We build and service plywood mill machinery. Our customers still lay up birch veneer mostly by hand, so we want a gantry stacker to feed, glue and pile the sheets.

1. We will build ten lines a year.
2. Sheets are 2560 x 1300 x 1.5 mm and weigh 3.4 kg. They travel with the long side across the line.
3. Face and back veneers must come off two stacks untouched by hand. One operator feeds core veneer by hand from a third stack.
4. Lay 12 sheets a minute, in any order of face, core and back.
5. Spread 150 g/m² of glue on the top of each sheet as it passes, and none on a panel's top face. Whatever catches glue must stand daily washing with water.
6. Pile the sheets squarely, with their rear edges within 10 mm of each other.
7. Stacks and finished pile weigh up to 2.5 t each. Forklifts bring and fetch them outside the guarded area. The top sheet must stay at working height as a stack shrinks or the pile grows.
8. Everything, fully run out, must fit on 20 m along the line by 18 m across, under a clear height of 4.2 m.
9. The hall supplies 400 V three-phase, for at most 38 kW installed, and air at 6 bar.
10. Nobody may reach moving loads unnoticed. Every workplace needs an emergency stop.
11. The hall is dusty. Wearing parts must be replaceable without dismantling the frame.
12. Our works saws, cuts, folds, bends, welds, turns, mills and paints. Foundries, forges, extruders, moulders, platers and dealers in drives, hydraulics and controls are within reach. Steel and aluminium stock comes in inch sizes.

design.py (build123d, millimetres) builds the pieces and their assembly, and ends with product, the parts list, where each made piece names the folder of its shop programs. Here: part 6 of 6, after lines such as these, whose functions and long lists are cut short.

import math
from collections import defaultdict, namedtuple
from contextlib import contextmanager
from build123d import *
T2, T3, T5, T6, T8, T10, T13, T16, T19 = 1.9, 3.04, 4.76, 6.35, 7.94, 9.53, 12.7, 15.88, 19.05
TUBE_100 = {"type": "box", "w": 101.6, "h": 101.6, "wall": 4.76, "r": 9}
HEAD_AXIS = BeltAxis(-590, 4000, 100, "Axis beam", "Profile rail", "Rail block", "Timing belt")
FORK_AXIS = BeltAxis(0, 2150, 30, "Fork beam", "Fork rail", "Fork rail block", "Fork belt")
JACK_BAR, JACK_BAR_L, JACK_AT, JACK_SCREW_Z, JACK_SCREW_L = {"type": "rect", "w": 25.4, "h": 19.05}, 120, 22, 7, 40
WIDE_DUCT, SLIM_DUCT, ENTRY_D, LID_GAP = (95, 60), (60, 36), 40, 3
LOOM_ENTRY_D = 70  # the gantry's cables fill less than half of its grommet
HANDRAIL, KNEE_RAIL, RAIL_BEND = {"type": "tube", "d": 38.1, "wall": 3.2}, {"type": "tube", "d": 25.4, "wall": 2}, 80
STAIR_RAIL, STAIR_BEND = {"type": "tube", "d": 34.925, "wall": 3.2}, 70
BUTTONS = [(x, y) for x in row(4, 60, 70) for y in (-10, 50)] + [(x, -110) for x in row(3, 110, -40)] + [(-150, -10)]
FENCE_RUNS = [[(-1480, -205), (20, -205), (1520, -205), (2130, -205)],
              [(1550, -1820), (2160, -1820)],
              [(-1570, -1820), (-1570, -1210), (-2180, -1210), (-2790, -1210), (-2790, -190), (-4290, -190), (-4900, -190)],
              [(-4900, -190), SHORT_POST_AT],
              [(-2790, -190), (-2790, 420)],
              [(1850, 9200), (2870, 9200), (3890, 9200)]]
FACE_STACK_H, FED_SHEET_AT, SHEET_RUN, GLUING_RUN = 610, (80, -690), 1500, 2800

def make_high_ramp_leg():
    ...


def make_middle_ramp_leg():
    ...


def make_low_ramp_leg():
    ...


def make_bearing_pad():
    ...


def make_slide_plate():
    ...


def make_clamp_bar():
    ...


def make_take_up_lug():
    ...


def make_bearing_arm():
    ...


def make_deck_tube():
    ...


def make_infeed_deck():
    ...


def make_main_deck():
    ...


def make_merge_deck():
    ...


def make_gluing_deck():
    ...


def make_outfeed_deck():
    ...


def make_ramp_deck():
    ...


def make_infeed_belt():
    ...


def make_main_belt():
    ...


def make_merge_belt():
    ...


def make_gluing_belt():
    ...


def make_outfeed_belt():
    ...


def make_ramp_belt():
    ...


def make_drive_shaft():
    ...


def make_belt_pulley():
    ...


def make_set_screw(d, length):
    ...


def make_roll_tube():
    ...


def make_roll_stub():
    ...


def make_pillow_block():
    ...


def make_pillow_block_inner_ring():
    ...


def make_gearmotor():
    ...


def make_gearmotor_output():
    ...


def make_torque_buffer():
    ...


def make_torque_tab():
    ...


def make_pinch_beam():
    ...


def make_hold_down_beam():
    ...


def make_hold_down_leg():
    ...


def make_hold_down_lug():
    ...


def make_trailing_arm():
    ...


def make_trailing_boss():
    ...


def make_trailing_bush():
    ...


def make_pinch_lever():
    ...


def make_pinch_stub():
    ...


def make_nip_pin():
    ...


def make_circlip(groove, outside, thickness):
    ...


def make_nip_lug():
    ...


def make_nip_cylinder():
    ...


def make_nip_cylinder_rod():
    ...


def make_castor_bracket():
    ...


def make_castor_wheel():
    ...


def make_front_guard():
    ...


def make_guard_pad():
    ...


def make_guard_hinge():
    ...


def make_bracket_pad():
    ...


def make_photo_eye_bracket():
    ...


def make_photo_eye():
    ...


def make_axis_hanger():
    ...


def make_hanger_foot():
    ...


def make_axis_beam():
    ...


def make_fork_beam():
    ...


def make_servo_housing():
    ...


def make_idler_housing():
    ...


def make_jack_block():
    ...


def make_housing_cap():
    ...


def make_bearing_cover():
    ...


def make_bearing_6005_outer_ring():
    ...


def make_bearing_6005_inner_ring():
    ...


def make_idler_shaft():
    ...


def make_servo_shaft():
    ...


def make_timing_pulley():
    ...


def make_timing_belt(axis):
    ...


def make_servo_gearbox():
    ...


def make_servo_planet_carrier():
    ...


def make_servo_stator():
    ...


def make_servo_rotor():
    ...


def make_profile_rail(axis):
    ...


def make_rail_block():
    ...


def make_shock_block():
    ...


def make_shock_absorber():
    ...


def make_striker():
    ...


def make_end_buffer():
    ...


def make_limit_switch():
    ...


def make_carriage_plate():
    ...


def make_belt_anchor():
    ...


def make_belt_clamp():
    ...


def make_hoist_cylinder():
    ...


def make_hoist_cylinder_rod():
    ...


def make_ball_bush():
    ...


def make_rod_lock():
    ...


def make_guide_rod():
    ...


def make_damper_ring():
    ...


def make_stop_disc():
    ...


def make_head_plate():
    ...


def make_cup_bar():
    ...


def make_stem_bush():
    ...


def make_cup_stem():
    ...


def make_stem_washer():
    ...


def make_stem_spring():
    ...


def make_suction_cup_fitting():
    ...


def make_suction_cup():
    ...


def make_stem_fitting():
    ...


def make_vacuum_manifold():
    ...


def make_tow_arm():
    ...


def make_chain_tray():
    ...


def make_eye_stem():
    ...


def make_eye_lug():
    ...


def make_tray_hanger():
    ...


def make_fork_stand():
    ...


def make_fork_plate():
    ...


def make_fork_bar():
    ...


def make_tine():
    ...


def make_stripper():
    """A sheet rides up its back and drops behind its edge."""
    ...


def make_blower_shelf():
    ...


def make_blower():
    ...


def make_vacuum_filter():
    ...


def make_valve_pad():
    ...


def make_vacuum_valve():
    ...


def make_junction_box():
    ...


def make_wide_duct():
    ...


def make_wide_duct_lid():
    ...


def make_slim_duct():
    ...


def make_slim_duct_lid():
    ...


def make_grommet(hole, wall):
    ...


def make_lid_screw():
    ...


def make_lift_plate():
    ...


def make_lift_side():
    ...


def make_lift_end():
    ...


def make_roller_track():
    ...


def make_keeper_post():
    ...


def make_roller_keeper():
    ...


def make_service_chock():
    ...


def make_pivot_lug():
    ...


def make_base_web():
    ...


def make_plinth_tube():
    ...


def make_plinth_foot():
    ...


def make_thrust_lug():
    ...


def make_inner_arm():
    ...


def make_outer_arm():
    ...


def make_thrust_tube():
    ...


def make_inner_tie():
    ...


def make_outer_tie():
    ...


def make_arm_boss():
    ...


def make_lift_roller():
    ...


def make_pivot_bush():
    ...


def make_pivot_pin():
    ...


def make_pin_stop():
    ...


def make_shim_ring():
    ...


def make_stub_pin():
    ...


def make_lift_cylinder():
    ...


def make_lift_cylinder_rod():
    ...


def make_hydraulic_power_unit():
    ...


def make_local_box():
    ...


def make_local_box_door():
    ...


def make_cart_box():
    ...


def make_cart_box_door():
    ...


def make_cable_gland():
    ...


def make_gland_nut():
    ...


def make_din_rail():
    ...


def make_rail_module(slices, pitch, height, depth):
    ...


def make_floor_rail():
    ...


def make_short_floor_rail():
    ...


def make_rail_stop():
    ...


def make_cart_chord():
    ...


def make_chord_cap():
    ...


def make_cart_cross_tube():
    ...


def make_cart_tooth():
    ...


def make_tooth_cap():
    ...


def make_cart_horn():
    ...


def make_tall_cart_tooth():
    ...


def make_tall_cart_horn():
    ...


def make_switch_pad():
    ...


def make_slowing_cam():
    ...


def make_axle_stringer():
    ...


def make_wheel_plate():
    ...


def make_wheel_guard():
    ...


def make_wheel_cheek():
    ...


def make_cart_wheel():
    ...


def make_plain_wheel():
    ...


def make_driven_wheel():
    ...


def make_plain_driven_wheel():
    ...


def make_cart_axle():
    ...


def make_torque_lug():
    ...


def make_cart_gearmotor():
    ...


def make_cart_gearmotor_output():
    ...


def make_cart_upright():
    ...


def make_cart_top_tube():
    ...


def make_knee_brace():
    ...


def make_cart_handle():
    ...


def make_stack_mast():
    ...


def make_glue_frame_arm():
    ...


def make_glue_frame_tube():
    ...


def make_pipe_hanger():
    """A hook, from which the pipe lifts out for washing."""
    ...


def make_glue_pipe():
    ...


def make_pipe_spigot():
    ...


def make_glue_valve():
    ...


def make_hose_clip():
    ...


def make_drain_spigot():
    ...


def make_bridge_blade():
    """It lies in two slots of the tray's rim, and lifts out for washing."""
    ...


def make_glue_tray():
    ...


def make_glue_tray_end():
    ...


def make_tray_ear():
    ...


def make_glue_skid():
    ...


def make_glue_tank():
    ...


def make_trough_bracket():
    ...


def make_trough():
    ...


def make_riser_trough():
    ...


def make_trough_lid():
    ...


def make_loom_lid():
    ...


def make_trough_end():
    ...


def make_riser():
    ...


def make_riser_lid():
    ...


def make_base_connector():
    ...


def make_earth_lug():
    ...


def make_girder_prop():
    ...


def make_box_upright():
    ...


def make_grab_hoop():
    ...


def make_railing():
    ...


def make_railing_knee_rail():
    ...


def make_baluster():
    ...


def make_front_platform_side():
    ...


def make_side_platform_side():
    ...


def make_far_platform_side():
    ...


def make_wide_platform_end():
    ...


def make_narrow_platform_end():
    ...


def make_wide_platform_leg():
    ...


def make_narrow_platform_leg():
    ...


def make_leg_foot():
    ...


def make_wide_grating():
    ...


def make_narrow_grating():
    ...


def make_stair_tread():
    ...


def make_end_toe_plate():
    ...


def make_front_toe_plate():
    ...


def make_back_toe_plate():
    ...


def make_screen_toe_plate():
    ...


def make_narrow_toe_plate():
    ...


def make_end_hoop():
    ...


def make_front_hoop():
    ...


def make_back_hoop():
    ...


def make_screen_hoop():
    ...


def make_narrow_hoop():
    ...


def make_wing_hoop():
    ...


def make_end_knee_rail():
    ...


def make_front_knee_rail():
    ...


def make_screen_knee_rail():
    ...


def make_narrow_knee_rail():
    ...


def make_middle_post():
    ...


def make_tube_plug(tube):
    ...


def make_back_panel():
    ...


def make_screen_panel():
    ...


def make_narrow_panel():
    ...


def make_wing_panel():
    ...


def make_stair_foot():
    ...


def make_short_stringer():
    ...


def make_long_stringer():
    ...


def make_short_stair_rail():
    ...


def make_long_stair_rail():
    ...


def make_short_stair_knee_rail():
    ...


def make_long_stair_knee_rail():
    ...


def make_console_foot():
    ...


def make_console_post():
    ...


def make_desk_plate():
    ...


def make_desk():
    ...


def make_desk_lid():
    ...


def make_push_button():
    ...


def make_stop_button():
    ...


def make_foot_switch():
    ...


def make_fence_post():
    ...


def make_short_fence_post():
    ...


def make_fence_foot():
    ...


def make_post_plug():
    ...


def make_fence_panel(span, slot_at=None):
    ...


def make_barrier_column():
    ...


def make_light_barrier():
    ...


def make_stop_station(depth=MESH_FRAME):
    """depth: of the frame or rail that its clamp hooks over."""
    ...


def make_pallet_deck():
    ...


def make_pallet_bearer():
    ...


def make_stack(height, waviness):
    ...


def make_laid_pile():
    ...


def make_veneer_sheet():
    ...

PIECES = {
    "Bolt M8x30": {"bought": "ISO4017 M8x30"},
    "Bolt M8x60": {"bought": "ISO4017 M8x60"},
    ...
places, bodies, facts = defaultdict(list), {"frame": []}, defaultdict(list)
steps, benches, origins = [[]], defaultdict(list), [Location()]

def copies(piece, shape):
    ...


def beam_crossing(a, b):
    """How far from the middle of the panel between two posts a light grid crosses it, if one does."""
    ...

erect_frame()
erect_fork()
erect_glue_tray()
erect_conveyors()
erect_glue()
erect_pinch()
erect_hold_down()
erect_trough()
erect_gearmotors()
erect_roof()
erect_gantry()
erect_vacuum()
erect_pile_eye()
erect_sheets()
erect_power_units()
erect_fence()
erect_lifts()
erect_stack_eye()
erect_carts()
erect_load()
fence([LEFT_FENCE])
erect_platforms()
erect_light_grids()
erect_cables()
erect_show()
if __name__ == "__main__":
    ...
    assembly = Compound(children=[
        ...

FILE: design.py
        *copies("High ramp leg", make_high_ramp_leg()),  # High ramp leg
        *copies("Middle ramp leg", make_middle_ramp_leg()),  # Middle ramp leg
        *copies("Low ramp leg", make_low_ramp_leg()),  # Low ramp leg
        *copies("Bearing pad", make_bearing_pad()),  # Bearing pad
        *copies("Slide plate", make_slide_plate()),  # Slide plate
        *copies("Clamp bar", make_clamp_bar()),  # Clamp bar
        *copies("Take up lug", make_take_up_lug()),  # Take up lug
        *copies("Bearing arm", make_bearing_arm()),  # Bearing arm
        *copies("Deck tube", make_deck_tube()),  # Deck tube
        *copies("Infeed deck", make_infeed_deck()),  # Infeed deck
        *copies("Main deck", make_main_deck()),  # Main deck
        *copies("Merge deck", make_merge_deck()),  # Merge deck
        *copies("Gluing deck", make_gluing_deck()),  # Gluing deck
        *copies("Outfeed deck", make_outfeed_deck()),  # Outfeed deck
        *copies("Ramp deck", make_ramp_deck()),  # Ramp deck
        *copies("Infeed belt", make_infeed_belt()),  # Infeed belt
        *copies("Main belt", make_main_belt()),  # Main belt
        *copies("Merge belt", make_merge_belt()),  # Merge belt
        *copies("Gluing belt", make_gluing_belt()),  # Gluing belt
        *copies("Outfeed belt", make_outfeed_belt()),  # Outfeed belt
        *copies("Ramp belt", make_ramp_belt()),  # Ramp belt
        *copies("Drive shaft", make_drive_shaft()),  # Drive shaft
        *copies("Belt pulley", make_belt_pulley()),  # Belt pulley
        *copies("Set screw", make_set_screw(10, 16)),  # Set screw
        *copies("Grub screw", make_set_screw(8, 8)),  # Grub screw
        *copies("Roll tube", make_roll_tube()),  # Roll tube
        *copies("Roll stub", make_roll_stub()),  # Roll stub
        *copies("Pillow block", make_pillow_block()),  # Pillow block
        *copies("Pillow block inner ring", make_pillow_block_inner_ring()),  # Pillow block inner ring
        *copies("Gearmotor", make_gearmotor()),  # Gearmotor
        *copies("Gearmotor output", make_gearmotor_output()),  # Gearmotor output
        *copies("Torque buffer", make_torque_buffer()),  # Torque buffer
        *copies("Torque tab", make_torque_tab()),  # Torque tab
        *copies("Pinch beam", make_pinch_beam()),  # Pinch beam
        *copies("Hold down beam", make_hold_down_beam()),  # Hold down beam
        *copies("Hold down leg", make_hold_down_leg()),  # Hold down leg
        *copies("Hold down lug", make_hold_down_lug()),  # Hold down lug
        *copies("Trailing arm", make_trailing_arm()),  # Trailing arm
        *copies("Trailing boss", make_trailing_boss()),  # Trailing boss
        *copies("Trailing bush", make_trailing_bush()),  # Trailing bush
        *copies("Pinch lever", make_pinch_lever()),  # Pinch lever
        *copies("Pinch stub", make_pinch_stub()),  # Pinch stub
        *copies("Nip pin", make_nip_pin()),  # Nip pin
        *copies("Circlip 16", make_circlip(15.2, 21, 1)),  # Circlip 16
        *copies("Circlip 35", make_circlip(33, 42, 1.5)),  # Circlip 35
        *copies("Nip lug", make_nip_lug()),  # Nip lug
        *copies("Nip cylinder", make_nip_cylinder()),  # Nip cylinder
        *copies("Nip cylinder rod", make_nip_cylinder_rod()),  # Nip cylinder rod
        *copies("Castor bracket", make_castor_bracket()),  # Castor bracket
        *copies("Castor wheel", make_castor_wheel()),  # Castor wheel
        *copies("Front guard", make_front_guard()),  # Front guard
        *copies("Guard pad", make_guard_pad()),  # Guard pad
        *copies("Guard hinge", make_guard_hinge()),  # Guard hinge
        *copies("Bracket pad", make_bracket_pad()),  # Bracket pad
        *copies("Photo eye bracket", make_photo_eye_bracket()),  # Photo eye bracket
        *copies("Photo eye", make_photo_eye()),  # Photo eye
        *copies("Axis hanger", make_axis_hanger()),  # Axis hanger
        *copies("Hanger foot", make_hanger_foot()),  # Hanger foot
        *copies("Axis beam", make_axis_beam()),  # Axis beam
        *copies("Fork beam", make_fork_beam()),  # Fork beam
        *copies("Servo housing", make_servo_housing()),  # Servo housing
        *copies("Idler housing", make_idler_housing()),  # Idler housing
        *copies("Jack block", make_jack_block()),  # Jack block
        *copies("Jack screw", make_set_screw(8, JACK_SCREW_L)),  # Jack screw
        *copies("Housing cap", make_housing_cap()),  # Housing cap
        *copies("Bearing cover", make_bearing_cover()),  # Bearing cover
        *copies("Bearing 6005 outer ring", make_bearing_6005_outer_ring()),  # Bearing 6005 outer ring
        *copies("Bearing 6005 inner ring", make_bearing_6005_inner_ring()),  # Bearing 6005 inner ring
        *copies("Idler shaft", make_idler_shaft()),  # Idler shaft
        *copies("Servo shaft", make_servo_shaft()),  # Servo shaft
        *copies("Timing pulley", make_timing_pulley()),  # Timing pulley
        *copies("Timing belt", make_timing_belt(HEAD_AXIS)),  # Timing belt
        *copies("Fork belt", make_timing_belt(FORK_AXIS)),  # Fork belt
        *copies("Servo gearbox", make_servo_gearbox()),  # Servo gearbox
        *copies("Servo planet carrier", make_servo_planet_carrier()),  # Servo planet carrier
        *copies("Servo stator", make_servo_stator()),  # Servo stator
        *copies("Servo rotor", make_servo_rotor()),  # Servo rotor
        *copies("Profile rail", make_profile_rail(HEAD_AXIS)),  # Profile rail
        *copies("Rail block", make_rail_block()),  # Rail block
        *copies("Fork rail", make_profile_rail(FORK_AXIS)),  # Fork rail
        *copies("Fork rail block", make_rail_block()),  # Fork rail block
        *copies("Shock block", make_shock_block()),  # Shock block
        *copies("Shock absorber", make_shock_absorber()),  # Shock absorber
        *copies("Striker", make_striker()),  # Striker
        *copies("End buffer", make_end_buffer()),  # End buffer
        *copies("Limit switch", make_limit_switch()),  # Limit switch
        *copies("Carriage plate", make_carriage_plate()),  # Carriage plate
        *copies("Belt anchor", make_belt_anchor()),  # Belt anchor
        *copies("Belt clamp", make_belt_clamp()),  # Belt clamp
        *copies("Hoist cylinder", make_hoist_cylinder()),  # Hoist cylinder
        *copies("Hoist cylinder rod", make_hoist_cylinder_rod()),  # Hoist cylinder rod
        *copies("Ball bush", make_ball_bush()),  # Ball bush
        *copies("Rod lock", make_rod_lock()),  # Rod lock
        *copies("Guide rod", make_guide_rod()),  # Guide rod
        *copies("Damper ring", make_damper_ring()),  # Damper ring
        *copies("Stop disc", make_stop_disc()),  # Stop disc
        *copies("Head plate", make_head_plate()),  # Head plate
        *copies("Cup bar", make_cup_bar()),  # Cup bar
        *copies("Stem bush", make_stem_bush()),  # Stem bush
        *copies("Cup stem", make_cup_stem()),  # Cup stem
        *copies("Stem washer", make_stem_washer()),  # Stem washer
        *copies("Stem spring", make_stem_spring()),  # Stem spring
        *copies("Suction cup fitting", make_suction_cup_fitting()),  # Suction cup fitting
        *copies("Suction cup", make_suction_cup()),  # Suction cup
        *copies("Stem fitting", make_stem_fitting()),  # Stem fitting
        *copies("Vacuum manifold", make_vacuum_manifold()),  # Vacuum manifold
        *copies("Tow arm", make_tow_arm()),  # Tow arm
        *copies("Chain tray", make_chain_tray()),  # Chain tray
        *copies("Eye stem", make_eye_stem()),  # Eye stem
        *copies("Eye lug", make_eye_lug()),  # Eye lug
        *copies("Tray hanger", make_tray_hanger()),  # Tray hanger
        *copies("Fork stand", make_fork_stand()),  # Fork stand
        *copies("Fork foot", make_hanger_foot()),  # Fork foot
        *copies("Fork plate", make_fork_plate()),  # Fork plate
        *copies("Fork bar", make_fork_bar()),  # Fork bar
        *copies("Tine", make_tine()),  # Tine
        *copies("Stripper", make_stripper()),  # Stripper
        *copies("Blower shelf", make_blower_shelf()),  # Blower shelf
        *copies("Blower", make_blower()),  # Blower
        *copies("Vacuum filter", make_vacuum_filter()),  # Vacuum filter
        *copies("Valve pad", make_valve_pad()),  # Valve pad
        *copies("Vacuum valve", make_vacuum_valve()),  # Vacuum valve
        *copies("Junction box", make_junction_box()),  # Junction box
        *copies("Wide duct", make_wide_duct()),  # Wide duct
        *copies("Wide duct lid", make_wide_duct_lid()),  # Wide duct lid
        *copies("Slim duct", make_slim_duct()),  # Slim duct
        *copies("Slim duct lid", make_slim_duct_lid()),  # Slim duct lid
        *copies("Duct grommet", make_grommet(ENTRY_D, T2)),  # Duct grommet
        *copies("Loom grommet", make_grommet(LOOM_ENTRY_D, T2)),  # Loom grommet
        *copies("Post grommet", make_grommet(25, TUBE_100["wall"])),  # Post grommet
        *copies("Duct pad", make_guard_pad()),  # Duct pad
        *copies("Lid screw", make_lid_screw()),  # Lid screw
        *copies("Lift plate", make_lift_plate()),  # Lift plate
        *copies("Lift side", make_lift_side()),  # Lift side
        *copies("Lift end", make_lift_end()),  # Lift end
        *copies("Roller track", make_roller_track()),  # Roller track
        *copies("Keeper post", make_keeper_post()),  # Keeper post
        *copies("Roller keeper", make_roller_keeper()),  # Roller keeper
        *copies("Service chock", make_service_chock()),  # Service chock
        *copies("Pivot lug", make_pivot_lug()),  # Pivot lug
        *copies("Base web", make_base_web()),  # Base web
        *copies("Plinth tube", make_plinth_tube()),  # Plinth tube
        *copies("Plinth foot", make_plinth_foot()),  # Plinth foot
        *copies("Thrust lug", make_thrust_lug()),  # Thrust lug
        *copies("Inner arm", make_inner_arm()),  # Inner arm
        *copies("Outer arm", make_outer_arm()),  # Outer arm
        *copies("Thrust tube", make_thrust_tube()),  # Thrust tube
        *copies("Inner tie", make_inner_tie()),  # Inner tie
        *copies("Outer tie", make_outer_tie()),  # Outer tie
        *copies("Arm boss", make_arm_boss()),  # Arm boss
        *copies("Lift roller", make_lift_roller()),  # Lift roller
        *copies("Pivot bush", make_pivot_bush()),  # Pivot bush
        *copies("Pivot pin", make_pivot_pin()),  # Pivot pin
        *copies("Pin stop", make_pin_stop()),  # Pin stop
        *copies("Shim ring", make_shim_ring()),  # Shim ring
        *copies("Stub pin", make_stub_pin()),  # Stub pin
        *copies("Lift cylinder", make_lift_cylinder()),  # Lift cylinder
        *copies("Lift cylinder rod", make_lift_cylinder_rod()),  # Lift cylinder rod
        *copies("Hydraulic power unit", make_hydraulic_power_unit()),  # Hydraulic power unit
        *copies("Local box", make_local_box()),  # Local box
        *copies("Local box door", make_local_box_door()),  # Local box door
        *copies("Cart box", make_cart_box()),  # Cart box
        *copies("Cart box door", make_cart_box_door()),  # Cart box door
        *copies("Cable gland", make_cable_gland()),  # Cable gland
        *copies("Gland nut", make_gland_nut()),  # Gland nut
        *copies("DIN rail", make_din_rail()),  # DIN rail
        *copies("Remote IO", make_rail_module(10, 15, 100, 75)),  # Remote IO
        *copies("Desk IO", make_rail_module(len(BUTTONS), 12, 90, 55)),  # Desk IO
        *copies("Power supply", make_rail_module(1, 70, 125, 125)),  # Power supply
        *copies("Valve island", make_rail_module(6, 22, 130, 70)),  # Valve island
        *copies("Terminals", make_rail_module(10, 8, 60, 48)),  # Terminals
        *copies("Inverter", make_rail_module(1, 75, 170, 150)),  # Inverter
        *copies("Floor rail", make_floor_rail()),  # Floor rail
        *copies("Short floor rail", make_short_floor_rail()),  # Short floor rail
        *copies("Rail stop", make_rail_stop()),  # Rail stop
        *copies("Cart chord", make_cart_chord()),  # Cart chord
        *copies("Chord cap", make_chord_cap()),  # Chord cap
        *copies("Cart cross tube", make_cart_cross_tube()),  # Cart cross tube
        *copies("Cart tooth", make_cart_tooth()),  # Cart tooth
        *copies("Tooth cap", make_tooth_cap()),  # Tooth cap
        *copies("Cart horn", make_cart_horn()),  # Cart horn
        *copies("Tall cart tooth", make_tall_cart_tooth()),  # Tall cart tooth
        *copies("Tall cart horn", make_tall_cart_horn()),  # Tall cart horn
        *copies("Switch pad", make_switch_pad()),  # Switch pad
        *copies("Slowing cam", make_slowing_cam()),  # Slowing cam
        *copies("Axle stringer", make_axle_stringer()),  # Axle stringer
        *copies("Wheel plate", make_wheel_plate()),  # Wheel plate
        *copies("Wheel guard", make_wheel_guard()),  # Wheel guard
        *copies("Wheel cheek", make_wheel_cheek()),  # Wheel cheek
        *copies("Cart wheel", make_cart_wheel()),  # Cart wheel
        *copies("Plain wheel", make_plain_wheel()),  # Plain wheel
        *copies("Driven wheel", make_driven_wheel()),  # Driven wheel
        *copies("Plain driven wheel", make_plain_driven_wheel()),  # Plain driven wheel
        *copies("Cart axle", make_cart_axle()),  # Cart axle
        *copies("Torque lug", make_torque_lug()),  # Torque lug
        *copies("Cart gearmotor", make_cart_gearmotor()),  # Cart gearmotor
        *copies("Cart gearmotor output", make_cart_gearmotor_output()),  # Cart gearmotor output
        *copies("Cart upright", make_cart_upright()),  # Cart upright
        *copies("Cart top tube", make_cart_top_tube()),  # Cart top tube
        *copies("Knee brace", make_knee_brace()),  # Knee brace
        *copies("Cart handle", make_cart_handle()),  # Cart handle
        *copies("Stack mast", make_stack_mast()),  # Stack mast
        *copies("Glue frame arm", make_glue_frame_arm()),  # Glue frame arm
        *copies("Glue frame tube", make_glue_frame_tube()),  # Glue frame tube
        *copies("Pipe hanger", make_pipe_hanger()),  # Pipe hanger
        *copies("Glue pipe", make_glue_pipe()),  # Glue pipe
        *copies("Pipe spigot", make_pipe_spigot()),  # Pipe spigot
        *copies("Glue valve", make_glue_valve()),  # Glue valve
        *copies("Hose clip", make_hose_clip()),  # Hose clip
        *copies("Drain spigot", make_drain_spigot()),  # Drain spigot
        *copies("Bridge blade", make_bridge_blade()),  # Bridge blade
        *copies("Glue tray", make_glue_tray()),  # Glue tray
        *copies("Glue tray end", make_glue_tray_end()),  # Glue tray end
        *copies("Tray ear", make_tray_ear()),  # Tray ear
        *copies("Glue skid", make_glue_skid()),  # Glue skid
        *copies("Glue tank", make_glue_tank()),  # Glue tank
        *copies("Trough bracket", make_trough_bracket()),  # Trough bracket
        *copies("Trough", make_trough()),  # Trough
        *copies("Riser trough", make_riser_trough()),  # Riser trough
        *copies("Trough lid", make_trough_lid()),  # Trough lid
        *copies("Loom lid", make_loom_lid()),  # Loom lid
        *copies("Trough end", make_trough_end()),  # Trough end
        *copies("Riser", make_riser()),  # Riser
        *copies("Riser lid", make_riser_lid()),  # Riser lid
        *copies("Base connector", make_base_connector()),  # Base connector
        *copies("Earth lug", make_earth_lug()),  # Earth lug
        *copies("Girder prop", make_girder_prop()),  # Girder prop
        *copies("Box upright", make_box_upright()),  # Box upright
        *copies("Grab hoop", make_grab_hoop()),  # Grab hoop
        *copies("Railing", make_railing()),  # Railing
        *copies("Railing knee rail", make_railing_knee_rail()),  # Railing knee rail
        *copies("Baluster", make_baluster()),  # Baluster
        *copies("Front platform side", make_front_platform_side()),  # Front platform side
        *copies("Side platform side", make_side_platform_side()),  # Side platform side
        *copies("Far platform side", make_far_platform_side()),  # Far platform side
        *copies("Wide platform end", make_wide_platform_end()),  # Wide platform end
        *copies("Narrow platform end", make_narrow_platform_end()),  # Narrow platform end
        *copies("Wide platform leg", make_wide_platform_leg()),  # Wide platform leg
        *copies("Narrow platform leg", make_narrow_platform_leg()),  # Narrow platform leg
        *copies("Leg foot", make_leg_foot()),  # Leg foot
        *copies("Wide grating", make_wide_grating()),  # Wide grating
        *copies("Narrow grating", make_narrow_grating()),  # Narrow grating
        *copies("Stair tread", make_stair_tread()),  # Stair tread
        *copies("End toe plate", make_end_toe_plate()),  # End toe plate
        *copies("Front toe plate", make_front_toe_plate()),  # Front toe plate
        *copies("Back toe plate", make_back_toe_plate()),  # Back toe plate
        *copies("Screen toe plate", make_screen_toe_plate()),  # Screen toe plate
        *copies("Narrow toe plate", make_narrow_toe_plate()),  # Narrow toe plate
        *copies("End hoop", make_end_hoop()),  # End hoop
        *copies("Front hoop", make_front_hoop()),  # Front hoop
        *copies("Back hoop", make_back_hoop()),  # Back hoop
        *copies("Screen hoop", make_screen_hoop()),  # Screen hoop
        *copies("Narrow hoop", make_narrow_hoop()),  # Narrow hoop
        *copies("Wing hoop", make_wing_hoop()),  # Wing hoop
        *copies("End knee rail", make_end_knee_rail()),  # End knee rail
        *copies("Front knee rail", make_front_knee_rail()),  # Front knee rail
        *copies("Screen knee rail", make_screen_knee_rail()),  # Screen knee rail
        *copies("Narrow knee rail", make_narrow_knee_rail()),  # Narrow knee rail
        *copies("Middle post", make_middle_post()),  # Middle post
        *copies("Hoop plug", make_tube_plug(HANDRAIL)),  # Hoop plug
        *copies("Rail plug", make_tube_plug(STAIR_RAIL)),  # Rail plug
        *copies("Back panel", make_back_panel()),  # Back panel
        *copies("Screen panel", make_screen_panel()),  # Screen panel
        *copies("Narrow panel", make_narrow_panel()),  # Narrow panel
        *copies("Wing panel", make_wing_panel()),  # Wing panel
        *copies("Stair foot", make_stair_foot()),  # Stair foot
        *copies("Short stringer", make_short_stringer()),  # Short stringer
        *copies("Long stringer", make_long_stringer()),  # Long stringer
        *copies("Short stair rail", make_short_stair_rail()),  # Short stair rail
        *copies("Long stair rail", make_long_stair_rail()),  # Long stair rail
        *copies("Short stair knee rail", make_short_stair_knee_rail()),  # Short stair knee rail
        *copies("Long stair knee rail", make_long_stair_knee_rail()),  # Long stair knee rail
        *copies("Console foot", make_console_foot()),  # Console foot
        *copies("Console post", make_console_post()),  # Console post
        *copies("Desk plate", make_desk_plate()),  # Desk plate
        *copies("Desk", make_desk()),  # Desk
        *copies("Desk lid", make_desk_lid()),  # Desk lid
        *copies("Push button", make_push_button()),  # Push button
        *copies("Stop button", make_stop_button()),  # Stop button
        *copies("Foot switch", make_foot_switch()),  # Foot switch
        *copies("Fence post", make_fence_post()),  # Fence post
        *copies("Short fence post", make_short_fence_post()),  # Short fence post
        *copies("Fence foot", make_fence_foot()),  # Fence foot
        *copies("Post plug", make_post_plug()),  # Post plug
        *copies("Fence panel 350", make_fence_panel(350)),  # Fence panel 350
        *copies("Fence panel 610", make_fence_panel(610)),  # Fence panel 610
        *copies("Fence panel 1020", make_fence_panel(1020)),  # Fence panel 1020
        *copies("Fence panel 1500", make_fence_panel(1500)),  # Fence panel 1500
        *copies("Slotted fence panel", make_fence_panel(1020, beam_crossing(*FENCE_RUNS[5][1:]))),  # Slotted fence panel
        *copies("Barrier column", make_barrier_column()),  # Barrier column
        *copies("Light barrier", make_light_barrier()),  # Light barrier
        *copies("Light receiver", make_light_barrier()),  # Light receiver
        *copies("Stop station", make_stop_station()),  # Stop station
        *copies("Handrail stop station", make_stop_station(HANDRAIL["d"] + T2)),  # Handrail stop station
        *copies("Pallet deck", make_pallet_deck()),  # Pallet deck
        *copies("Pallet bearer", make_pallet_bearer()),  # Pallet bearer
        *copies("Core stack", make_stack(620, 3)),  # Core stack
        *copies("Started stack", make_stack(180, 2)),  # Started stack
        *copies("Face stack", make_stack(FACE_STACK_H, 0)),  # Face stack
        *copies("Laid pile", make_laid_pile()),  # Laid pile
        *copies("Face sheet", make_veneer_sheet()),  # Face sheet
        *copies("Veneer sheet", make_veneer_sheet()),  # Veneer sheet
    ])

    product = {
        "name": "Plywood veneer gantry stacker",
        "yearly": 10,
        "pieces": PIECES,
        "bodies": bodies,
        "order": steps[0],
        "stands": False,
        **facts,
    }
